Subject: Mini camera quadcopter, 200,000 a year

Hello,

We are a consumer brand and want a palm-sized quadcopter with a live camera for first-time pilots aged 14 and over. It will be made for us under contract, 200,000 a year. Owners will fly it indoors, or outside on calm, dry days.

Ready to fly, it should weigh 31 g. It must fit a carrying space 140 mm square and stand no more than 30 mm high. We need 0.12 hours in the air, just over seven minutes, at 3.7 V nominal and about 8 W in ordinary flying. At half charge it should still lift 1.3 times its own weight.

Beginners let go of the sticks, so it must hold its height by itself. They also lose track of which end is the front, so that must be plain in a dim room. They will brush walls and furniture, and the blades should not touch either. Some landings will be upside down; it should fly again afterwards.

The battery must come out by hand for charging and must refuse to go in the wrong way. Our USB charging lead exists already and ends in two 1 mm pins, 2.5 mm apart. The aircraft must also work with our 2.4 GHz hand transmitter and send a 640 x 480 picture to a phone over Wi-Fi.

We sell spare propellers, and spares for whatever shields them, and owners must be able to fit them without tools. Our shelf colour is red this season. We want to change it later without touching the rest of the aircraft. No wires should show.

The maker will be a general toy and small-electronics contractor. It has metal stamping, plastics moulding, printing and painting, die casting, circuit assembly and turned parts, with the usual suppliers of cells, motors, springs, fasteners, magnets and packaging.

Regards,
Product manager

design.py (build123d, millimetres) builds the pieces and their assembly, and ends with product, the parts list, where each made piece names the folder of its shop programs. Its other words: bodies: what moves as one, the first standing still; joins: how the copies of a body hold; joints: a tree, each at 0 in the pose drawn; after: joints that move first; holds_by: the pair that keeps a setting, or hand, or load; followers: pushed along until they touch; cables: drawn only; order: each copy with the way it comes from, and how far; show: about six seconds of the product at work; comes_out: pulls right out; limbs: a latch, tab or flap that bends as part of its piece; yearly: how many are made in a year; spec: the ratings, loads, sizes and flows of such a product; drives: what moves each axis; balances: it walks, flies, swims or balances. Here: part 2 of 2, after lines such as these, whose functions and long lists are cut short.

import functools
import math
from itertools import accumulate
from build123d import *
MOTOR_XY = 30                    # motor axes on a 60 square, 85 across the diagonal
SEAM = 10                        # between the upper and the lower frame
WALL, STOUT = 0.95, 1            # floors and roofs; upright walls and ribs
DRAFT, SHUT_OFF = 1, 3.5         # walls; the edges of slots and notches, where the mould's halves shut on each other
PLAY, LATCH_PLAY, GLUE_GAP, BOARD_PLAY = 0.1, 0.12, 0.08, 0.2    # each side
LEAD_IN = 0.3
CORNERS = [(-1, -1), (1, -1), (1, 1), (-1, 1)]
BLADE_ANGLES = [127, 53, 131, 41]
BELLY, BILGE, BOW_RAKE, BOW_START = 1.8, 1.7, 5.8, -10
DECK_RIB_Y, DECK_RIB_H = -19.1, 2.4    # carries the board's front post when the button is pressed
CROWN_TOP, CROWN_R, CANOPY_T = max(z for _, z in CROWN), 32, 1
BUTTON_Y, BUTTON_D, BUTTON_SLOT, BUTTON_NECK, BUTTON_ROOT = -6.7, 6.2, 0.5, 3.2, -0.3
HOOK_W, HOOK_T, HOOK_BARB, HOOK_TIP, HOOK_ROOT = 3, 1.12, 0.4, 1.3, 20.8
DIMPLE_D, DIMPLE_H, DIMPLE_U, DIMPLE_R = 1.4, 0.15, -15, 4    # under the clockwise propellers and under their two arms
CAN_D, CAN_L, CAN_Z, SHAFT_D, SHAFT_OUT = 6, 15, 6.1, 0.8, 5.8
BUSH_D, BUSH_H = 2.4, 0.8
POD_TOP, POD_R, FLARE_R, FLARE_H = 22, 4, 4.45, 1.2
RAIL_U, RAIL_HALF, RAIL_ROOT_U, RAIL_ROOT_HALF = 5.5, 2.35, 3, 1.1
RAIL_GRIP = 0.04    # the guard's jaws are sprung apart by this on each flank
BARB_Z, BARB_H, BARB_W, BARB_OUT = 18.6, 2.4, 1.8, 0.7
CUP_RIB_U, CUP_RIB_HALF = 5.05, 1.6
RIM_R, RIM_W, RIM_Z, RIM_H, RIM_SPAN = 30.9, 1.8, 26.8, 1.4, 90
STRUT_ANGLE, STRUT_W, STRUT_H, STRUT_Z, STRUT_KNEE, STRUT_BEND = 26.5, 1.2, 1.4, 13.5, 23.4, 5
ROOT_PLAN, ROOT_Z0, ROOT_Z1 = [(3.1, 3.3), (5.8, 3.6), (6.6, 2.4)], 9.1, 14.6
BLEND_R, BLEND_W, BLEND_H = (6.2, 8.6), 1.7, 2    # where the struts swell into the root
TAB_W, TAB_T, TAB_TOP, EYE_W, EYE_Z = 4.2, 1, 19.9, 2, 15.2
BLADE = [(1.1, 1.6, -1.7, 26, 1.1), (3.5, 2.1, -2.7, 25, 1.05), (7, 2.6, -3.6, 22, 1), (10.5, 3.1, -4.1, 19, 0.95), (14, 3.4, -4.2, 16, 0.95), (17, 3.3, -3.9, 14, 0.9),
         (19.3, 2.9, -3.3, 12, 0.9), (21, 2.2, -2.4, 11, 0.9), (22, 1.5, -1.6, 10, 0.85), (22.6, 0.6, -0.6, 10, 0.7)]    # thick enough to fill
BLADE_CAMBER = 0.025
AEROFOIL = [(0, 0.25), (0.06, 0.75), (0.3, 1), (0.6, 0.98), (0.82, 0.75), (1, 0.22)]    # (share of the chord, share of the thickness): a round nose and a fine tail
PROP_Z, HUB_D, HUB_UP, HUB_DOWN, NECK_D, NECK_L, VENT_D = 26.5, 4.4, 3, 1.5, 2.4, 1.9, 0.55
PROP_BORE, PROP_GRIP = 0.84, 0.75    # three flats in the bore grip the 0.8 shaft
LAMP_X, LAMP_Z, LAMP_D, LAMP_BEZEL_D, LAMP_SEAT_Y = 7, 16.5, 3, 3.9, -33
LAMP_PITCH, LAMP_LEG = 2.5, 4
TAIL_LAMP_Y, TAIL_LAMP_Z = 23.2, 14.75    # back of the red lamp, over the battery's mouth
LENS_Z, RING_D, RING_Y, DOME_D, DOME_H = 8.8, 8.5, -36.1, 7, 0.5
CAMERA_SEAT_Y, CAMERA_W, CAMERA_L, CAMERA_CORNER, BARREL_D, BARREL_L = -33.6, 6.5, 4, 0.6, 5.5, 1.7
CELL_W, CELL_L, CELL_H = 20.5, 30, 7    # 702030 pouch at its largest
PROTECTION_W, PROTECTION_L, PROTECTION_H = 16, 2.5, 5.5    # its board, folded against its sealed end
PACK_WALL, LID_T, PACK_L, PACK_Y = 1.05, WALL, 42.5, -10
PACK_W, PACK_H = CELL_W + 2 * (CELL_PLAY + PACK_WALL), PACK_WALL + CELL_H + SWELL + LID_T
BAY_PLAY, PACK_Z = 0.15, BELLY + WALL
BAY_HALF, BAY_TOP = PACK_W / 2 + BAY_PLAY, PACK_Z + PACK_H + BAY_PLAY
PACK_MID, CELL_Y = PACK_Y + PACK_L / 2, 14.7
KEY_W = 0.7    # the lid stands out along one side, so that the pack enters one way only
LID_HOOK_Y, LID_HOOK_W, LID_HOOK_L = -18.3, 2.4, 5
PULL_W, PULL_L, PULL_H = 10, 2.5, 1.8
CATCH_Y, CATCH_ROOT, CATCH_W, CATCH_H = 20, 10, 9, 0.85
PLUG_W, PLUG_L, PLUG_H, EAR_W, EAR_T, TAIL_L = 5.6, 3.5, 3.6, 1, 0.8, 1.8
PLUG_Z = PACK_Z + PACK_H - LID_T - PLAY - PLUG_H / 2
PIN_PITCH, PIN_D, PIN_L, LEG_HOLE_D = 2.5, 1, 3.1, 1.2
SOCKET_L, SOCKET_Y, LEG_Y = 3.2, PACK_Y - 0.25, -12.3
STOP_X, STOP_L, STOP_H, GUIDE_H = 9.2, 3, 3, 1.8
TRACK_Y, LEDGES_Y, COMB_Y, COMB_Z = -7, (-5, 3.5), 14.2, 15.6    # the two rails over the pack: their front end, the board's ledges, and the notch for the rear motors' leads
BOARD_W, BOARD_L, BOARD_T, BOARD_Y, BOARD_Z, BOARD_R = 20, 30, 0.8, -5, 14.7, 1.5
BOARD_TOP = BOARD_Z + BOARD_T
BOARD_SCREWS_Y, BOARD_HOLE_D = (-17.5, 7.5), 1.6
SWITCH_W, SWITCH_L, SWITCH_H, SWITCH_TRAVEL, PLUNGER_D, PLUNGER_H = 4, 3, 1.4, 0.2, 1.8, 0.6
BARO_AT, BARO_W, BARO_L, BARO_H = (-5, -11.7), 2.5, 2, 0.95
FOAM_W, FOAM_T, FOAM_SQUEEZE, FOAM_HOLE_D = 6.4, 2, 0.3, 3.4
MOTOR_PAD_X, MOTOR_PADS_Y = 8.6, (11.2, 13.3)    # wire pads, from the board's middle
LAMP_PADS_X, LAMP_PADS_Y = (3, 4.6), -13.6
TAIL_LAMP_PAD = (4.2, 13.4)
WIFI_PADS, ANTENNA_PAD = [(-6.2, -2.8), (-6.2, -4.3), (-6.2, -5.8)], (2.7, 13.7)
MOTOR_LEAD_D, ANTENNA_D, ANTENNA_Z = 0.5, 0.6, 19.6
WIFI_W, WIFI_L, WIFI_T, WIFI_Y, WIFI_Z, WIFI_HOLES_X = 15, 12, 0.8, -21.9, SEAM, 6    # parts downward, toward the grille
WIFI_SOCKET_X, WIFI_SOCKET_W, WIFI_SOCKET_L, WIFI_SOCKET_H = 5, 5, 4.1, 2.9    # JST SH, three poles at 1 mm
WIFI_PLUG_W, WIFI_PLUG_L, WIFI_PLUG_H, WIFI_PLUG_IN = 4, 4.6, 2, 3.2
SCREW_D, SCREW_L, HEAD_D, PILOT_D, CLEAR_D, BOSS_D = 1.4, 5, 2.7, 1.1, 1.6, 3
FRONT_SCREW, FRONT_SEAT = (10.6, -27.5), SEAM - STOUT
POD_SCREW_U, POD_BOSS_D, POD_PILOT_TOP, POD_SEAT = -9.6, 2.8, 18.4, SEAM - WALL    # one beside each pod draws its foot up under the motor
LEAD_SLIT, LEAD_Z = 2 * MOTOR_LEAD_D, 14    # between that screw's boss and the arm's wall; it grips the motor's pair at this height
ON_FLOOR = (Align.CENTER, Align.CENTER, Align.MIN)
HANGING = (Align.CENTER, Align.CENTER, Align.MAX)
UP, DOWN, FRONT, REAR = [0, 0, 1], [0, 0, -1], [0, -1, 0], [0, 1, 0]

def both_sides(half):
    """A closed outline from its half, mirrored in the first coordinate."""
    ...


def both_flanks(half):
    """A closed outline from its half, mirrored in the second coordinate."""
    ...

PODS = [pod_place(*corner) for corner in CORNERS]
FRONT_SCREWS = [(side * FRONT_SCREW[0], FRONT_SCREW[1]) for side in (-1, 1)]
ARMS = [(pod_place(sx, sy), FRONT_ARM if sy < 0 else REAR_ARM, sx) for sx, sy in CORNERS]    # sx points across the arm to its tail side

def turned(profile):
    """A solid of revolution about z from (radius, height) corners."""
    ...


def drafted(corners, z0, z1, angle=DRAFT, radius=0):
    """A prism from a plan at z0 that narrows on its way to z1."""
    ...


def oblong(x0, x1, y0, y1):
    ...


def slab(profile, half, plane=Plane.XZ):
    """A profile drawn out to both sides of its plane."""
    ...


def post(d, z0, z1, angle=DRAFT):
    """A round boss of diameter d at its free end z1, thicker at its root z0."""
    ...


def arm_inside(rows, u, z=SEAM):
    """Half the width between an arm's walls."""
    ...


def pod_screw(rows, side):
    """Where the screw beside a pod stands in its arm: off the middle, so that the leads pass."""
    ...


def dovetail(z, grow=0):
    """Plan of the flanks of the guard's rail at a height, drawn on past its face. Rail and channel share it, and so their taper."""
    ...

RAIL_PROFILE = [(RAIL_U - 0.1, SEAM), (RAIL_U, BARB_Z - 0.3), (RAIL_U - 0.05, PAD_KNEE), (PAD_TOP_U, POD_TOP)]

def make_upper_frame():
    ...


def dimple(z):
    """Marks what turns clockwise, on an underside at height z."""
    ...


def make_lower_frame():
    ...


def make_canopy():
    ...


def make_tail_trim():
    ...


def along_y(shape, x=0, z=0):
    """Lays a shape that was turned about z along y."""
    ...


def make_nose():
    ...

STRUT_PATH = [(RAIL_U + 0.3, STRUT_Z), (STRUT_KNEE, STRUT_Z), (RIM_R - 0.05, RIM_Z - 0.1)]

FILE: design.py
def guard_channel():
    """The room that the pod takes in the guard's root: tube, rail, and the rib under the toe. Its back follows the rail's sloping face, and wedges the jaws onto the flanks."""
    (u0, z0), (u1, z1), top = *RAIL_PROFILE[:2], TAB_TOP + 1
    with BuildPart() as channel:
        for z, grow in ((SEAM, 0), (ROOT_Z1 - 0.4, 0), (ROOT_Z1, LEAD_IN), (top, LEAD_IN + 0.2)):
            with BuildSketch(Plane.XY.offset(z)):
                Polygon(*dovetail(z, grow - RAIL_GRIP), align=None)
        loft(ruled=True)
        add(slab([(2, z0), (u0, z0), (u0 + (u1 - u0) * (top - z0) / (z1 - z0), top), (2, top)], 4), mode=Mode.INTERSECT)
        add(turned([(0, ROOT_Z0 - 0.5), (FLARE_R + 0.08, ROOT_Z0 - 0.5), (FLARE_R + 0.2, top), (0, top)]))
        add(drafted(oblong(1, CUP_RIB_U + PLAY, -CUP_RIB_HALF - PLAY, CUP_RIB_HALF + PLAY), ROOT_Z0 - 0.5, SEAM + 0.5, 0))
    return channel.part


def guard_eye():
    return drafted(oblong(RAIL_U - 0.3, 45, -EYE_W / 2, EYE_W / 2), EYE_Z, BARB_Z + LATCH_PLAY, 0)


def make_guard():
    with BuildPart() as guard:
        with BuildSketch(Plane.XZ.rotated((0, 0, -RIM_SPAN / 2))):
            with Locations((RIM_R, RIM_Z)):
                RectangleRounded(RIM_W, RIM_H, 0.35)
        revolve(axis=Axis.Z, revolution_arc=RIM_SPAN)
        fillet([e for f in guard.faces().filter_by(GeomType.PLANE) if abs(f.normal_at().Z) < 0.1 for e in f.edges()], 0.3)
        for side in (-1, 1):
            with BuildLine(Plane.XZ.rotated((0, 0, side * STRUT_ANGLE))) as path:
                FilletPolyline(*STRUT_PATH, radius=STRUT_BEND)
            with BuildSketch(Plane.YZ.rotated((0, 0, side * STRUT_ANGLE)).offset(STRUT_PATH[0][0])):
                with Locations((0, STRUT_Z)):
                    RectangleRounded(STRUT_W, STRUT_H, 0.35)
            sweep(path=path.wire())
            for r, wide, high in zip(BLEND_R, (BLEND_W, STRUT_W - 0.1), (BLEND_H, STRUT_H - 0.1)):
                with BuildSketch(Plane.YZ.rotated((0, 0, side * STRUT_ANGLE)).offset(r)):
                    with Locations((0, STRUT_Z)):
                        RectangleRounded(wide, high, 0.35)
            loft(ruled=True)
        # Root: a dovetail channel, and a tab whose eye catches the barb
        add(drafted(both_flanks(ROOT_PLAN), STRUT_Z, ROOT_Z1, radius=0.4))
        add(drafted(both_flanks(ROOT_PLAN), STRUT_Z, ROOT_Z0, SHUT_OFF, radius=0.4))
        with BuildSketch(Plane.YZ.offset(RAIL_U - 0.5)) as tab:
            Polygon(*both_sides([(TAB_W / 2 + 0.1, STRUT_Z + 0.5), (TAB_W / 2, TAB_TOP)]), align=None)
            fillet(tab.vertices().group_by(Axis.Y)[-1], 0.6)
        add(extrude(tab.sketch, 3, mode=Mode.PRIVATE) & slab([(RAIL_U - 0.3, STRUT_Z), (RAIL_U + TAB_T + 0.15, STRUT_Z), (RAIL_U + TAB_T + 0.05, TAB_TOP - 0.3), (RAIL_U + TAB_T - 0.25, TAB_TOP + 0.1), (RAIL_U + 0.4, TAB_TOP + 0.1), (RAIL_U - 0.3, TAB_TOP - 0.8)], 3))
        add(guard_channel(), mode=Mode.SUBTRACT)
        add(guard_eye(), mode=Mode.SUBTRACT)
    return guard.part


def camber_line(row, c):
    """Height of the blade's middle surface at c along the chord."""
    return math.tan(math.radians(row[3])) * c - BLADE_CAMBER * c ** 2


def blade():
    sections, stations = [], [math.sqrt(along) for along, _ in AEROFOIL]
    for row in BLADE:
        r, lead, trail, _, thick = row
        chord = [(lead + (trail - lead) * along, thick * share) for along, share in AEROFOIL]
        upper, lower = ([Vector(r, c, camber_line(row, c) + side * t / 2) for c, t in chord] for side in (1, -1))
        sections.append(Wire([Edge.make_spline(upper, parameters=stations), Edge.make_line(upper[-1], lower[-1]), Edge.make_spline(lower, parameters=stations), Edge.make_line(lower[0], upper[0])]))
    return Solid.make_loft(sections)


def make_propeller_ccw():
    with BuildPart() as propeller:
        with BuildSketch(Plane.XZ) as hub:
            bore, low, seat = PROP_BORE / 2, -HUB_DOWN - NECK_L, CAN_Z + CAN_L + SHAFT_OUT - PROP_Z    # the shaft's end stops on the seat
            Polygon((VENT_D / 2, seat), (bore, seat - 0.15), (bore, low + LEAD_IN), (bore + 0.2, low), (NECK_D / 2 - 0.05, low), (NECK_D / 2, -HUB_DOWN), (HUB_D / 2 - 0.03, -HUB_DOWN), (HUB_D / 2, 0),
                    (HUB_D / 2 - 0.05, HUB_UP), (VENT_D / 2, HUB_UP), align=None)
            fillet(hub.vertices().group_by(Axis.Y)[-1].sort_by(Axis.X)[-1], 1.4)
        revolve(axis=Axis.Z)
        with PolarLocations(0, 3):
            add(slab([(PROP_GRIP / 2, seat), (PROP_GRIP / 2, seat - 3), (bore + 0.05, low + LEAD_IN), (bore + 0.05, seat)], 0.3))
        with PolarLocations(0, 2):
            add(blade())
    return propeller.part


def make_propeller_cw():
    with BuildPart() as propeller:
        add(make_propeller_ccw())
        mirror(about=Plane.XZ, mode=Mode.REPLACE)
        _, _, _, angle, thick = BLADE[1]
        with PolarLocations(DIMPLE_R, 2):
            add(Pos(0, 0, -thick / 2) * Rot(-angle, 0, 0) * dimple(0), mode=Mode.SUBTRACT)
    return propeller.part


def make_battery_tray():
    rim, front = PACK_H - LID_T, -PACK_L / 2
    plug_z = PLUG_Z - PLUG_H / 2 - PACK_Z
    with BuildPart() as tray:
        add(drafted(oblong(-PACK_W / 2, PACK_W / 2, front, -front), rim, 0, 0.6, radius=1.2))
        fillet(tray.edges().group_by(Axis.Z)[0], 0.6)
        # A lip for the fingernail
        add(slab([(-front - 0.5, rim), (-front + PULL_L, rim), (-front + PULL_L - 0.05, rim - PULL_H), (-front + PULL_L - PACK_WALL, rim - PULL_H), (-front + PULL_L - PACK_WALL - 0.05, rim - PACK_WALL), (-front - 0.5, rim - PACK_WALL)], PULL_W / 2, Plane.YZ))
        add(drafted(oblong(PACK_WALL - PACK_W / 2, PACK_W / 2 - PACK_WALL, front + PACK_WALL, -front - PACK_WALL), rim, PACK_WALL, 0.6, radius=0.5), mode=Mode.SUBTRACT)
        # A rib behind each of the plug's ears takes the push of mating, and a cheek beside the ear ties it to the front wall
        flank, cheek, ear = PLUG_W / 2 + 0.05, PLUG_W / 2 + EAR_W + 2 * PLAY, PACK_WALL + EAR_T + 2 * PLAY
        pocket = [(flank, ear), (cheek, ear), (cheek, PACK_WALL / 2), (cheek + PACK_WALL, PACK_WALL / 2), (cheek + PACK_WALL, PLUG_L), (flank, PLUG_L)]
        for side in (-1, 1):
            add(drafted([(side * x, front + y) for x, y in pocket], PACK_WALL, plug_z + PLUG_H - 0.5, 0.6))
        fillet(tray.edges().filter_by_position(Axis.Z, PACK_WALL - 0.01, PACK_WALL + 0.01).filter_by(lambda e: abs(e.center().Z - PACK_WALL) < 0.01 and e.bounding_box().size.Z < 0.01), 0.3)
        # The plug lies in a notch, with its ears between the front wall and two ribs
        add(plug_notch(), mode=Mode.SUBTRACT)
        for side in (-1, 1):
            # The pouch's shoulders lie against two more
            shoulder = CELL_Y - CELL_L / 2 - PLAY - PACK_MID
            add(drafted(oblong(side * (PROTECTION_W / 2 + 0.5), side * (PACK_W / 2 - PACK_WALL / 2), shoulder - 1.2, shoulder), PACK_WALL, PACK_WALL + STOP_H, 0.6))
        # Windows for the lid's hooks, and the one that the frame's bump clicks into
        with Locations(*lid_hook_places()):
            add(hook_window(PACK_WALL + 0.3), mode=Mode.SUBTRACT)
        add(drafted(oblong(-CATCH_W / 2 + 0.3, CATCH_W / 2 - 0.3, CATCH_Y - 0.95 - PACK_MID, CATCH_Y + 1.5 - PACK_MID), -0.1, PACK_WALL + 0.1, 0), mode=Mode.SUBTRACT)
    return tray.part


def plug_notch():
    half = PLUG_W / 2 + PLAY / 2
    return drafted(oblong(-half, half, -PACK_L / 2 - 1, -PACK_L / 2 + 1.5), PLUG_Z - PLUG_H / 2 - PACK_Z, PACK_H, -SHUT_OFF)


def lid_hook_places():
    """The lid's three hooks, with x pointing the way of the barb."""
    side, rear = PACK_W / 2 - PACK_WALL - PLAY, PACK_L / 2 - PACK_WALL - PLAY
    return [Location((side, LID_HOOK_Y)), Location((-side, LID_HOOK_Y, 0), (0, 0, 180)), Location((0, rear, 0), (0, 0, 90))]


def hook_window(depth):
    catch = PACK_H - LID_T - LID_HOOK_L + LATCH_PLAY
    return drafted(oblong(0, depth, -LID_HOOK_W / 2 - PLAY, LID_HOOK_W / 2 + PLAY), catch - HOOK_TIP - LATCH_PLAY, catch, 0)


def make_battery_lid():
    tip, barb = -LID_HOOK_L - HOOK_TIP, HOOK_BARB + 0.05
    with BuildPart() as lid:
        add(drafted(oblong(-PACK_W / 2, PACK_W / 2 + KEY_W, -PACK_L / 2, PACK_L / 2), 0, LID_T, radius=1.2))
        chamfer(lid.edges().group_by(Axis.Z)[-1], LEAD_IN)
        # Three hooks
        profile = [(-HOOK_T - 0.3, 0), (-HOOK_T, -0.3), (-HOOK_T + 0.07, tip), (-0.3, tip), (barb, -LID_HOOK_L - 0.25), (barb, -LID_HOOK_L), (0, -LID_HOOK_L), (0, 0)]
        with Locations(*lid_hook_places()):
            add(slab(profile, 2) & drafted(oblong(-3, 3, -LID_HOOK_W / 2, LID_HOOK_W / 2), 0, tip, 0.6))
    return lid.part


def make_flight_board():
    with BuildPart() as board:
        with BuildSketch():
            RectangleRounded(BOARD_W, BOARD_L, BOARD_R)
            with Locations(*((0, y - BOARD_Y) for y in BOARD_SCREWS_Y)):
                Circle(BOARD_HOLE_D / 2, mode=Mode.SUBTRACT)
            with Locations((0, LEG_Y - BOARD_Y)), GridLocations(PIN_PITCH, 0, 2, 1):
                Circle(LEG_HOLE_D / 2, mode=Mode.SUBTRACT)
        extrude(amount=BOARD_T)
    return board.part


def make_barometer():
    with BuildPart() as barometer:
        Box(BARO_W, BARO_L, BARO_H, align=ON_FLOOR)
        with Locations((0.6, 0.4, BARO_H)):
            Cylinder(0.15, 0.4, align=HANGING, mode=Mode.SUBTRACT)
    return barometer.part


def make_barometer_foam():
    """An open-cell ring that the sensor breathes through; nothing touches its port."""
    with BuildPart() as foam:
        with BuildSketch():
            RectangleRounded(FOAM_W, FOAM_W, 0.5)
            Circle(FOAM_HOLE_D / 2, mode=Mode.SUBTRACT)
        extrude(amount=FOAM_T)
    return foam.part


def make_motor_can():
    """Drawn steel can with its central tube, magnet, two bushes, end cap and brushes."""
    r, bush = CAN_D / 2, SHAFT_D / 2 + 0.02
    with BuildPart() as can:
        add(turned([(0, 0), (r - 0.15, 0), (r, 0.15), (r, CAN_L - 0.25), (r - 0.25, CAN_L), (BUSH_D / 2, CAN_L), (BUSH_D / 2, CAN_L + BUSH_H), (bush, CAN_L + BUSH_H),
                    (bush, 14.2), (0.7, 14.2), (0.7, 5.4), (bush, 5.4), (bush, 4), (0.95, 4), (0.95, 4.3), (2.05, 4.3), (2.05, 13.2), (0.95, 13.2), (0.95, 14.5),
                    (r - 0.3, 14.5), (r - 0.3, 2.6), (2.1, 2.6), (2.1, 1.2), (0, 1.2)]))
        with Locations((0, 0.8, 2.1), (0, -0.8, 2.1)):
            Box(4.6, 0.12, 0.6)
    return can.part


def make_motor_rotor():
    """Shaft, commutator and cup winding."""
    r, top = SHAFT_D / 2, CAN_L + SHAFT_OUT
    with BuildPart() as rotor:
        add(turned([(0, 1.23), (r, 1.23), (r, 1.5), (0.7, 1.5), (0.7, 3), (2.55, 3), (2.55, 13.8), (2.2, 13.8), (2.2, 3.7), (0.8, 3.7), (0.8, 3.95), (r, 3.95), (r, top - 0.15), (r - 0.15, top), (0, top)]))
    return rotor.part


def make_screw():
    with BuildPart() as screw:
        add(turned([(0, -SCREW_L), (0.15, -SCREW_L), (SCREW_D / 2, 1.12 - SCREW_L), (SCREW_D / 2, 0), (HEAD_D / 2, 0), (HEAD_D / 2, 0.67), (0.95, 1.16), (0, 1.16)]))
        with Locations((0, 0, 1.16)), PolarLocations(0, 2, angular_range=180):
            Box(1.4, 0.3, 0.6, align=HANGING, mode=Mode.SUBTRACT)
    return screw.part


def make_lamp():
    with BuildPart() as lamp:
        Cylinder(LAMP_D / 2, 3.66, align=ON_FLOOR)
        Cylinder(1.9, 1, align=ON_FLOOR)
        with Locations((0, 0, 3.66)):
            Sphere(LAMP_D / 2, arc_size1=0, align=ON_FLOOR)
        with GridLocations(LAMP_PITCH, 0, 2, 1):
            Box(0.5, 0.5, LAMP_LEG, align=HANGING)
    return lamp.part


def make_camera():
    with BuildPart() as camera:
        Box(CAMERA_W, CAMERA_W, CAMERA_L, align=HANGING)
        chamfer(camera.edges().filter_by(Axis.Z), CAMERA_CORNER)
        add(turned([(0, 0), (BARREL_D / 2, 0), (BARREL_D / 2, BARREL_L - LEAD_IN), (BARREL_D / 2 - LEAD_IN, BARREL_L), (0, BARREL_L)]))
        # The stop, and the dark room down to the sensor
        add(turned([(0, BARREL_L), (1.8, BARREL_L), (0.6, BARREL_L - 0.6), (0.6, 0.5), (2.2, 0.5), (2.2, 1 - CAMERA_L), (0, 1 - CAMERA_L)]), mode=Mode.SUBTRACT)
    return camera.part


def wifi_plug_body(grip=0):
    """Its two ribs lie off the middle of its flanks, so that it enters one way up."""
    with BuildPart() as body:
        Box(WIFI_PLUG_W + grip, WIFI_PLUG_L, WIFI_PLUG_H + grip, align=(Align.CENTER, Align.MIN, Align.CENTER))
        with Locations((0, 0, -0.5)):
            Box(WIFI_PLUG_W + 0.5, WIFI_PLUG_L, 0.5, align=(Align.CENTER, Align.MIN, Align.CENTER))
    return body.part


def make_wifi_board():
    with BuildPart() as board:
        with BuildSketch():
            RectangleRounded(WIFI_W, WIFI_L, 0.8)
            with GridLocations(2 * WIFI_HOLES_X, 0, 2, 1):
                Circle(BOARD_HOLE_D / 2, mode=Mode.SUBTRACT)
        extrude(amount=WIFI_T)
        # Flex connector, camera chip, crystal, flash memory, regulator, chip antenna and supply socket
        socket = (WIFI_SOCKET_X, (WIFI_L - WIFI_SOCKET_L) / 2, WIFI_SOCKET_W, WIFI_SOCKET_L, WIFI_SOCKET_H)
        for x, y, wide, long, high in ((0, -4.2, 9, 2.6, 1.2), (-0.8, 0.3, 5, 5, 0.9), (3.4, -0.8, 2, 2.5, 0.6), (-0.6, 4.5, 3, 2, 0.6), (6, -3.6, 1.6, 2.9, 1.1), (-5.2, 4.7, 3.2, 1.4, 1.1), socket):
            with Locations((x, y, WIFI_T)):
                Box(wide, long, high, align=ON_FLOOR)
        with Locations((WIFI_SOCKET_X, WIFI_L / 2 - WIFI_PLUG_IN, WIFI_T + WIFI_SOCKET_H / 2)):
            add(wifi_plug_body(), mode=Mode.SUBTRACT)
    return board.part


def make_wifi_plug():
    with BuildPart() as plug:
        add(wifi_plug_body(0.02))
        chamfer(plug.edges().group_by(Axis.Y)[0].filter_by(Axis.X), 0.2)
    return plug.part


def make_cell():
    with BuildPart() as cell:
        with BuildSketch(Plane.XZ):
            RectangleRounded(CELL_W, CELL_H, 1.8, align=(Align.CENTER, Align.MIN))
        extrude(amount=CELL_L / 2, both=True)
        # The protection board under its tape
        with Locations((0, -CELL_L / 2, 0.2)):
            Box(PROTECTION_W, PROTECTION_L, PROTECTION_H, align=(Align.CENTER, Align.MAX, Align.MIN))
    return cell.part


def make_battery_plug():
    with BuildPart() as plug:
        Box(PLUG_W, PLUG_L, PLUG_H, align=(Align.CENTER, Align.MIN, Align.CENTER))
        with Locations((0, PACK_WALL + PLAY + EAR_T / 2)):
            Box(PLUG_W + 2 * EAR_W, EAR_T, PLUG_H)
        for side in (-1, 1):
            add(along_y(post(PIN_D, PLUG_L, PLUG_L + TAIL_L, 0), side * PIN_PITCH / 2))    # solder tail
            add(along_y(turned([(0, 0), (PIN_D / 2 + LEAD_IN, 0), (PIN_D / 2, LEAD_IN), (PIN_D / 2, PLUG_L - 0.4), (0, PLUG_L - 0.4)]), side * PIN_PITCH / 2), mode=Mode.SUBTRACT)
    return plug.part


def make_battery_socket():
    """A right-angle header on a tall base; it hangs from the flight board by its two legs."""
    high = BOARD_Z - PLUG_Z
    with BuildPart() as socket:
        with Locations((0, 0, high)):
            Box(PLUG_W, SOCKET_L, high + PLUG_H / 2, align=(Align.CENTER, Align.MAX, Align.MAX))
        for side in (-1, 1):
            add(along_y(turned([(0, 0), (PIN_D / 2, 0), (PIN_D / 2, PIN_L - LEAD_IN), (PIN_D / 2 - LEAD_IN, PIN_L), (0, PIN_L)]), side * PIN_PITCH / 2))
            with Locations((side * PIN_PITCH / 2, LEG_Y - SOCKET_Y, high)):
                Cylinder(PIN_D / 2, BOARD_T + 0.6, align=ON_FLOOR)
    return socket.part


def make_switch():
    with BuildPart() as switch:
        Box(SWITCH_W, SWITCH_L, SWITCH_H, align=ON_FLOOR)
        with Locations((0, 0, SWITCH_H)):
            Cylinder(PLUNGER_D / 2 + 0.03, 0.6 + SWITCH_TRAVEL, align=HANGING, mode=Mode.SUBTRACT)
    return switch.part


def make_switch_plunger():
    with BuildPart() as plunger:
        Cylinder(PLUNGER_D / 2, PLUNGER_H + 0.6, align=HANGING)
    return plunger.part


def on_board(x, y, d):
    """Where a wire of diameter d lies on one of the flight board's pads."""
    return [x, y + BOARD_Y, BOARD_Z - d / 2]


def lead(d, colour, stations, body="airframe"):
    return {"d": d, "finish": f"{colour} plastic", "through": [[body, [round(v, 2) for v in at], [round(v, 2) for v in way]] for at, way in stations]}


def motor_lead(corner, pole):
    """From the end cap round the foot, up behind the can, through the slit beside the screw's boss, and along the arm to the board."""
    (sx, sy), d = corner, MOTOR_LEAD_D
    pod, rows, side = ARMS[CORNERS.index(corner)]
    w, along = side * d * (pole - 0.5), (-1, 0, 0)
    mouth, slit = (-side * (arm_inside(rows, u, LEAD_Z) - d * (pole + 0.5)) for u in (POD_SCREW_U + 1, POD_SCREW_U))
    run = [((-0.5, w, CAN_Z), DOWN), ((-2.1, w, CAN_Z - 1.6), along), ((-3.7, w, CAN_Z), UP), ((-3.7, w, SEAM), UP), ((-3.7, w - side * 0.4, LEAD_Z - 2), UP),
           ((-5.7, w - side * 0.6, LEAD_Z), along), ((POD_SCREW_U + 1, mouth, LEAD_Z), (-1, slit - mouth, 0)), ((POD_SCREW_U - 1.5, slit, LEAD_Z), along), ((-17, slit, LEAD_Z + (sy > 0)), along)]
    stations = [(tuple((pod * Pos(at)).position), tuple(Vector(way).rotate(Axis.Z, pod.orientation.Z))) for at, way in run]
    x, y, z = on_board(sx * MOTOR_PAD_X, sy * MOTOR_PADS_Y[pole], d)
    if sy > 0:    # through the notch in the battery's rail, then down under the board's edge
        notch, lane, edge = COMB_Y + d * (pole - 0.5), sx * (MOTOR_PAD_X + 0.1 - pole * 1.4), BOARD_Y + BOARD_L / 2
        stations += [((sx * (BAY_HALF + 0.3), notch, COMB_Z), (-sx, 0, 0)), ((sx * (BOARD_W / 2 + BOARD_PLAY), notch, COMB_Z), (-sx, 0, 0)), ((lane, edge + 0.3, z - 0.1), FRONT)]
        stations += [] if pole else [((sx * (MOTOR_PAD_X + 0.9), y + 2, z - 0.4), FRONT)]
    return lead(d, (("white", "black"), ("red", "blue"))[sx * sy < 0][pole], [*stations, ((x, y, z), (-sx, 0, 0) if sy < 0 else (sx * (pole - 0.5), -1, 0))])


def lamp_lead(side, pole):
    """From the lamp's leg, inside the Wi-Fi board's posts, to its pad."""
    leg, d = (side * (LAMP_X + (pole - 0.5) * LAMP_PITCH), LAMP_SEAT_Y + 1 + LAMP_LEG, LAMP_Z), 0.4
    return lead(d, ("black", "red")[pole], [(leg, (-side, 2, -0.4)), ((side * (3.1 + pole * 0.8), WIFI_Y - 0.8, BOARD_Z - d), REAR), (on_board(side * LAMP_PADS_X[pole], LAMP_PADS_Y, d), (side * pole * 0.3, 1, 0))])


def tail_lamp_lead(side):
    """From the tail lamp's leg forward over the battery, and under the board's edge to its pad."""
    leg, d = (side * LAMP_PITCH / 2, TAIL_LAMP_Y - LAMP_LEG, TAIL_LAMP_Z), 0.4
    x, y = side * TAIL_LAMP_PAD[0], TAIL_LAMP_PAD[1]
    return lead(d, "red" if side < 0 else "black", [(leg, (side, -2, 0)), ((x, BOARD_Y + BOARD_L / 2 + 1, BOARD_Z - d), FRONT), (on_board(x, y, d), FRONT)])


def wifi_lead(k):
    """From the plug up behind the Wi-Fi board, and back under the flight board to its pad."""
    (x, y), d = WIFI_PADS[k], 0.4
    pole, rear, low, bend = k - 1 - WIFI_SOCKET_X, WIFI_Y + WIFI_L / 2 - WIFI_PLUG_IN + WIFI_PLUG_L, WIFI_Z - WIFI_SOCKET_H / 2, 1.5
    lane = (x - 1.2, x + 1.3, x)[k]
    return lead(d, ("red", "black", "yellow")[k], [((pole, rear, low), REAR), ((pole, rear + bend, low + bend), UP), ((lane, rear + bend - 1.5, BOARD_Z - 2.6 - 0.2 * k), (0, -0.1, 1)),
                                                   ((lane, rear + 2 * bend - 1.2, BOARD_Z - 0.9), REAR), (on_board(x, y, d), ((x - lane) / 2, 1, 0.3))])


def flex_lead(x):
    """One track of the camera's flat lead; its S fold gives the slack to push it into its connector, which faces the open side of the frame."""
    low, high, mouth = LENS_Z - 2.8, WIFI_Z - 0.6, WIFI_Y - 5.5
    bend = (high - low) / 4
    way = [(CAMERA_SEAT_Y + CAMERA_L, low, REAR), (mouth + 2.5, low, REAR), (mouth + 2.5 + bend, low + bend, UP), (mouth + 2.5, low + 2 * bend, FRONT),
           (mouth - 0.6, low + 2 * bend, FRONT), (mouth - 0.6 - bend, high - bend, UP), (mouth - 0.6, high, REAR), (mouth, high, REAR)]
    return lead(0.2, "orange", [((x, y, z), heading) for y, z, heading in way])


def antenna():
    """A quarter wave: up through the deck and forward under the canopy, to the notch in the deck's rib. Its end is free."""
    x, y, bend = ANTENNA_PAD[0], ANTENNA_PAD[1] + BOARD_Y, 2.5
    return lead(ANTENNA_D, "grey", [((x, y, BOARD_TOP), UP), ((x, y, ANTENNA_Z - bend), UP), ((x, y - bend, ANTENNA_Z), FRONT), ((x, DECK_RIB_Y - STOUT, ANTENNA_Z), FRONT)])


def cell_lead(side):
    """From the plug's solder tail, in a loop ahead of the cell, to the protection board; it is soldered before the two go into the tray."""
    d, x, face = 0.9, side * PIN_PITCH / 2, CELL_Y - CELL_L / 2 - PROTECTION_L
    tail, bend, out = PACK_Y + PLUG_L + TAIL_L - d / 2, 3 * d, side * 6
    way = [((x, tail, PLUG_Z), (side, 0, 0)), ((out, tail + 0.3, PLUG_Z), (side, 0, 0)), ((out + side * bend, tail + 0.8, PLUG_Z - bend), DOWN),
           ((out, tail + 1.3, PLUG_Z - 2 * bend), (-side, 0, 0)), ((2 * x, face - d / 2, PLUG_Z - 2 * bend + 0.4), (-side, 0, 0))]
    return lead(d, "red" if side < 0 else "black", way, "battery")


ROTORS = ["rotor front right", "rotor front left", "rotor rear left", "rotor rear right"]    # as the pilot sees them
HANDS = [("CCW", 1), ("CW", 1), ("CCW", 2), ("CW", 2)]

if __name__ == "__main__":
    guard, ccw, cw, can, rotor, lamp = make_guard(), make_propeller_ccw(), make_propeller_cw(), make_motor_can(), make_motor_rotor(), make_lamp()
    screw = make_screw()
    seats = [*((x, y, FRONT_SEAT) for x, y in FRONT_SCREWS), *((pod * Pos(*pod_screw(rows, side), POD_SEAT)).position for pod, rows, side in ARMS),
             *((0, y, BOARD_Z) for y in BOARD_SCREWS_Y), (WIFI_HOLES_X, WIFI_Y, WIFI_Z)]
    hubs = [Location((sx * MOTOR_XY, sy * MOTOR_XY, PROP_Z), (0, 0, angle)) for (sx, sy), angle in zip(CORNERS, BLADE_ANGLES)]
    motors = [pod * Pos(0, 0, CAN_Z) for pod in PODS]
    forward, upward, over = (90, 0, 0), (180, 0, 0), (0, 180, 0)
    assembly = Compound(children=[
        Location() * make_upper_frame(),  # Upper frame-1
        Location() * make_lower_frame(),  # Lower frame-1
        Location() * make_canopy(),  # Canopy-1
        Location() * make_tail_trim(),  # Tail trim-1
        Location() * make_nose(),  # Nose-1
        *[pod * guard for pod in PODS],  # Guard
        *[place * ccw for place in hubs[::2]],  # Propeller CCW
        *[place * cw for place in hubs[1::2]],  # Propeller CW
        *[place * can for place in motors[::2]],  # Motor can CCW
        *[place * can for place in motors[1::2]],  # Motor can CW
        *[place * rotor for place in motors[::2]],  # Motor rotor CCW
        *[place * rotor for place in motors[1::2]],  # Motor rotor CW
        Location((0, BOARD_Y, BOARD_Z)) * make_flight_board(),  # Flight board-1
        Location((*BARO_AT, BOARD_TOP)) * make_barometer(),  # Barometer-1
        Location((*BARO_AT, BOARD_TOP)) * make_barometer_foam(),  # Barometer foam-1
        Location((0, BUTTON_Y, BOARD_TOP)) * make_switch(),  # Switch-1
        Location((0, BUTTON_Y, BOARD_TOP + SWITCH_H + PLUNGER_H)) * make_switch_plunger(),  # Switch plunger-1
        *[Location((side * LAMP_X, LAMP_SEAT_Y + 1, LAMP_Z), forward) * lamp for side in (-1, 1)],  # Lamp
        Location((0, TAIL_LAMP_Y, TAIL_LAMP_Z), (-90, 0, 0)) * lamp,  # Tail lamp-1
        Location((0, CAMERA_SEAT_Y, LENS_Z), forward) * make_camera(),  # Camera-1
        Location((0, WIFI_Y, WIFI_Z + WIFI_T), over) * make_wifi_board(),  # Wi-Fi board-1
        Location((-WIFI_SOCKET_X, WIFI_Y + WIFI_L / 2 - WIFI_PLUG_IN, WIFI_Z - WIFI_SOCKET_H / 2), over) * make_wifi_plug(),  # Wi-Fi plug-1
        Location((0, SOCKET_Y, PLUG_Z)) * make_battery_socket(),  # Battery socket-1
        Location((0, PACK_MID, PACK_Z)) * make_battery_tray(),  # Battery tray-1
        Location((0, PACK_MID, PACK_Z + PACK_H - LID_T)) * make_battery_lid(),  # Battery lid-1
        Location((0, CELL_Y, PACK_Z + PACK_WALL)) * make_cell(),  # Cell-1
        Location((0, PACK_Y, PLUG_Z)) * make_battery_plug(),  # Battery plug-1
        *[Location(seat, upward) * screw for seat in seats],  # Screw
    ])

BLACK, GLOSS = "#333335 plastic", "#1c1c1e plastic"
CANS = [f"Motor can {hand}-{n}" for hand, n in HANDS]
SHAFTS = [f"Motor rotor {hand}-{n}" for hand, n in HANDS]
PROPELLERS = [f"Propeller {hand}-{n}" for hand, n in HANDS]
GUARDS = [f"Guard-{n}" for n in range(1, 5)]
BUTTON_SWING, CATCH_SWING = 2.7, 5.4
SWITCH = "tactile switch 3 x 4 x 2 SMD 1.6 N 12 V 50 mA"


def spin(*turns):
    """Where the four rotors stand after so many turns, each in its own direction."""
    return {name: 360 * n * (1 if hand == "CCW" else -1) for name, (hand, _), n in zip(ROTORS, HANDS, turns)}


product = {
    "name": "Mini camera quadcopter",
    "yearly": 200000,
    "balances": True,
    "pieces": {
        "Upper frame": {"folder": "upper_frame", "material": "ABS", "finish": BLACK},
        "Lower frame": {"folder": "lower_frame", "material": "ABS", "finish": BLACK},
        "Canopy": {"folder": "canopy", "material": "ABS", "finish": "#d61f2b plastic"},
        "Tail trim": {"folder": "tail_trim", "material": "ABS", "finish": "silver paint"},
        "Nose": {"folder": "nose", "material": "ABS", "finish": BLACK},
        "Guard": {"folder": "guard", "material": "PP", "finish": "#3c3c3e plastic"},
        "Propeller CCW": {"folder": "propeller_ccw", "material": "PP", "finish": GLOSS},
        "Propeller CW": {"folder": "propeller_cw", "material": "PP", "finish": GLOSS},
        "Battery tray": {"folder": "battery_tray", "material": "ABS", "finish": BLACK},
        "Battery lid": {"folder": "battery_lid", "material": "ABS", "finish": BLACK},
        "Flight board": {"folder": "flight_board", "material": "FR4", "finish": "green"},
        "Barometer foam": {"folder": "barometer_foam", "material": "foam", "finish": "dark grey foam"},
        **{f"Motor can {hand}": {"bought": f"coreless motor 615 {hand} 3.7 V 3.7 W 50000 rpm", "material": "steel", "finish": "nickel", "grams": 1.45} for hand in ("CCW", "CW")},
        **{f"Motor rotor {hand}": {"bought": f"coreless motor 615 {hand} 3.7 V 3.7 W 50000 rpm", "material": "steel", "finish": "steel", "grams": 0.35} for hand in ("CCW", "CW")},
        "Switch": {"bought": SWITCH, "material": "steel", "finish": "nickel", "grams": 0.04},
        "Switch plunger": {"bought": SWITCH, "material": "PA6", "finish": "black plastic", "grams": 0.01},
        "Barometer": {"bought": "barometric pressure sensor BMP280 3 V", "material": "steel", "finish": "nickel", "grams": 0.01},
        "Lamp": {"bought": "LED 3", "finish": "clear"},
        "Tail lamp": {"bought": "red light-emitting diode 3 mm 2 V 20 mA", "material": "PC", "finish": "#c4161c plastic", "grams": 0.04},
        "Camera": {"bought": "camera module GC0308 640 x 480 2.8 V with flex lead", "material": "PC", "finish": "black plastic", "grams": 0.35},
        "Wi-Fi board": {"bought": "Wi-Fi video module 2.4 GHz 3.7 V 0.6 W", "material": "FR4", "finish": "#14213d plastic", "grams": 0.9},
        "Wi-Fi plug": {"bought": "JST SH plug 3 pole 1.0 mm 1 A", "material": "PA6", "finish": "white plastic", "grams": 0.03},
        "Cell": {"bought": "lithium polymer cell 702030 3.7 V 300 mAh 25C with thermistor and protection board that blocks reversed charge", "material": "aluminium", "finish": "aluminium", "grams": 7.4},
        "Battery plug": {"bought": "battery receptacle 2 pole 2.5 mm for 1 mm pins 9 A", "material": "PA6", "finish": "white plastic", "grams": 0.17},
        "Battery socket": {"bought": "battery pin header 2 pole 2.5 mm right angle 1 mm pins 9 A", "material": "PA6", "finish": "white plastic", "grams": 0.27},
        "Screw": {"bought": f"TAPPING {SCREW_D}x{SCREW_L}"},
    },
    "bodies": {
        "airframe": ["Upper frame-1"],
        **{name: [shaft, propeller] for name, shaft, propeller in zip(ROTORS, SHAFTS, PROPELLERS)},
        "battery": ["Battery tray-1", "Battery lid-1", "Cell-1", "Battery plug-1"],
        "plunger": ["Switch plunger-1"],
    },
    "joins": [
        *[[can, "Upper frame-1", "press"] for can in CANS],
        *[[propeller, shaft, "press"] for propeller, shaft in zip(PROPELLERS, SHAFTS)],
        *[[guard, "Upper frame-1", "snap"] for guard in GUARDS],
        ["Canopy-1", "Upper frame-1", "snap"],
        ["Tail trim-1", "Upper frame-1", "glue"],
        ["Camera-1", "Nose-1", "glue"],
        ["Lamp-1", "Nose-1", "glue"],
        ["Lamp-2", "Nose-1", "glue"],
        ["Tail lamp-1", "Upper frame-1", "glue"],
        ["Wi-Fi plug-1", "Wi-Fi board-1", "press"],
        ["Battery socket-1", "Flight board-1", "solder"],
        ["Switch-1", "Flight board-1", "solder"],
        ["Barometer-1", "Flight board-1", "solder"],
        ["Barometer foam-1", "Upper frame-1", "glue"],    # by its sticky back
        ["Cell-1", "Battery tray-1", "glue"],    # on double-sided tape
        ["Battery lid-1", "Battery tray-1", "snap"],
    ],
    "joints": [
        *[{"name": name, "type": "hinge", "on": "airframe", "moves": name, "at": [sx * MOTOR_XY, sy * MOTOR_XY, CAN_Z + CAN_L], "axis": UP} for name, (sx, sy) in zip(ROTORS, CORNERS)],
        {"name": "battery", "type": "slide", "on": "airframe", "moves": "battery", "at": [0, PACK_MID, PLUG_Z], "axis": REAR, "range": [0, PACK_L], "comes_out": True,
         "after": {"catch": CATCH_SWING}, "holds_by": ["Lower frame-1", "Battery tray-1"]},    # no hand works the catch: the pack rides over its ramps
        {"name": "switch", "type": "slide", "on": "airframe", "moves": "plunger", "at": [0, BUTTON_Y, BOARD_TOP + SWITCH_H], "axis": DOWN, "range": [0, SWITCH_TRAVEL], "holds_by": ["Switch-1", "Switch plunger-1"]},
    ],
    "limbs": [
        {"name": "button", "of": "Canopy-1", "box": [[-BUTTON_D / 2 - 0.05, BUTTON_Y - BUTTON_D / 2 - 0.05, BOARD_TOP], [BUTTON_D / 2 + 0.05, BUTTON_ROOT - 0.4, 27]], "at": [0, BUTTON_ROOT - 0.4, CROWN_TOP - CANOPY_T / 2], "axis": [1, 0, 0], "range": [0, BUTTON_SWING]},
        {"name": "catch", "of": "Lower frame-1", "box": [[-CATCH_W / 2 - 0.5, CATCH_ROOT, BELLY - 0.5], [CATCH_W / 2 + 0.5, CATCH_Y + 2, PACK_Z + 1]], "at": [0, CATCH_ROOT, BELLY + WALL / 2], "axis": [-1, 0, 0], "range": [0, CATCH_SWING]},
    ],
    "followers": [{"joint": "switch", "between": ["Switch plunger-1", "button"], "toward": -1}],
    # Each rotor hovers at 19500 rpm on 0.42 mN m. With 0.15 ohm in pack and plug, full throttle gives 25000 rpm, 0.7 mN m and 60 g of thrust in all on a fresh cell (3.6 V under load),
    # and 23000 rpm and 51 g on a half-full one (3.2 V).
    "drives": [{"joint": name, "by": [can, shaft], "rated": 0.0005, "peak": 0.0007, "speed": 25000 * 6} for name, can, shaft in zip(ROTORS, CANS, SHAFTS)],
    # Cell rail: 3.7 V from the pack through its protection board, two AWG 26 leads and the 9 A plug to the header on the flight board; 1.9 A in hover, 4.1 A at full throttle on a fresh cell,
    # and 6.6 A for a moment with all four rotors blocked.
    # Motors: 1.8 ohm, each from the cell rail through its own MOSFET (Q1 to Q4, 5 A) on a pair of 0.5 leads; 1 A running, 2.1 A blocked. They have no brakes or encoders.
    # Their current returns through shunt R13, which amplifier U6 reads at 0.2 V an ampere; the controller ramps them up, and drops all four gates once it has stood 0.2 s above what the throttle should draw.
    # Logic rail: 3.0 V, 300 mA from regulator U5, for controller U1, inertial sensor U2, radio U3 (wire antenna), barometer U4 and amplifier U6, all on the board.
    # Lamps: from the cell rail through R9 and R10 to two controller pins, 7 mA each, on two pairs of 0.4 leads.
    # Tail lamp: red, from the logic rail through R14 to a third pin, 7 mA, on one pair of 0.4 leads.
    # Wi-Fi board: 0.16 A from the cell rail through switch Q5, and one control line, on three 0.4 leads with a keyed plug; it feeds the camera over the flex lead.
    # Button: switch SW1 wakes the controller, or has it drop the four gates, the lamps and Q5; resistors hold the MOSFETs off. The logic then sleeps on the cell.
    "cables": [
        *[motor_lead(corner, pole) for corner in CORNERS for pole in (0, 1)],
        *[lamp_lead(side, pole) for side in (-1, 1) for pole in (0, 1)],
        *[tail_lamp_lead(side) for side in (-1, 1)],
        *[wifi_lead(k) for k in range(3)],
        *[flex_lead(x) for x in (-1.5, -0.5, 0.5, 1.5)],
        antenna(),
        *[cell_lead(side) for side in (-1, 1)],
    ],
    "order": [    # all the electrics go into the upper frame as it lies open, so no lead crosses the seam
        {"put": ["Upper frame-1"]},
        *[{"put": [can, shaft], "from": DOWN, "travel": 20} for can, shaft in zip(CANS, SHAFTS)],
        {"put": ["Barometer foam-1"], "from": DOWN, "travel": 15},
        {"put": ["Tail lamp-1"], "from": DOWN, "travel": 15},
        {"group": "flight board", "steps": [    # switch and barometer are reflowed with the board's other parts; header, antenna and Wi-Fi leads are soldered on the bench
            {"put": ["Flight board-1"]},
            {"put": ["Switch-1", "Switch plunger-1"], "from": UP, "travel": 5},
            {"put": ["Barometer-1"], "from": UP, "travel": 5},
            {"put": ["Battery socket-1"], "from": DOWN, "travel": 5}]},
        {"put": ["@flight board"], "from": DOWN, "travel": 15},
        {"put": ["Screw-7", "Screw-8"], "from": DOWN, "travel": 15},
        {"group": "nose", "steps": [
            {"put": ["Nose-1"]},
            {"put": ["Camera-1"], "from": REAR, "travel": 8},
            {"put": ["Lamp-1", "Lamp-2"], "from": REAR, "travel": 8}]},
        {"put": ["@nose"], "from": DOWN, "travel": 18},    # motor and lamp leads are then soldered to their pads, and pressed into the slits and notches
        {"group": "Wi-Fi", "steps": [    # held just off its posts, clear of the camera and the battery header: the flex lead is latched first, then the plug goes in
            {"put": ["Wi-Fi board-1"]},
            {"put": ["Wi-Fi plug-1"], "from": REAR, "travel": WIFI_PLUG_IN + 0.3}]},
        {"put": ["@Wi-Fi"], "from": DOWN, "travel": 8},
        {"put": ["Screw-9"], "from": DOWN, "travel": 10},
        {"put": ["Lower frame-1"], "from": DOWN, "travel": 12},
        {"put": [f"Screw-{n}" for n in range(1, 7)], "from": DOWN, "travel": 16},
        {"put": ["Canopy-1"], "from": UP, "travel": 15},
        {"put": ["Tail trim-1"], "from": UP, "travel": 10},
        {"group": "battery", "steps": [
            {"put": ["Battery tray-1"]},
            {"put": ["Cell-1", "Battery plug-1"], "from": UP, "travel": 10},
            {"put": ["Battery lid-1"], "from": UP, "travel": 5}]},
        {"put": ["@battery"], "from": REAR, "travel": 47},
        {"put": GUARDS, "from": DOWN, "travel": 30},
        {"put": PROPELLERS, "from": UP, "travel": 8},
    ],
    "show": [
        {"move": {"button": BUTTON_SWING}, "seconds": 0.4},
        {"move": {"button": 0}, "light": True, "seconds": 0.4},
        {"move": spin(1, 1, 1, 1), "seconds": 1, "steady": True},
        {"move": spin(6, 6, 6, 6), "seconds": 1.6, "steady": True},
        {"move": spin(9, 9, 11, 11), "seconds": 1.2, "steady": True},
        {"move": spin(14, 12, 16, 14), "seconds": 1.4, "steady": True},
    ],
    "spec": {"grams": 31, "size": [None, None, 30], "volts": 3.7, "watts": 8, "run_hours": 0.12},
}
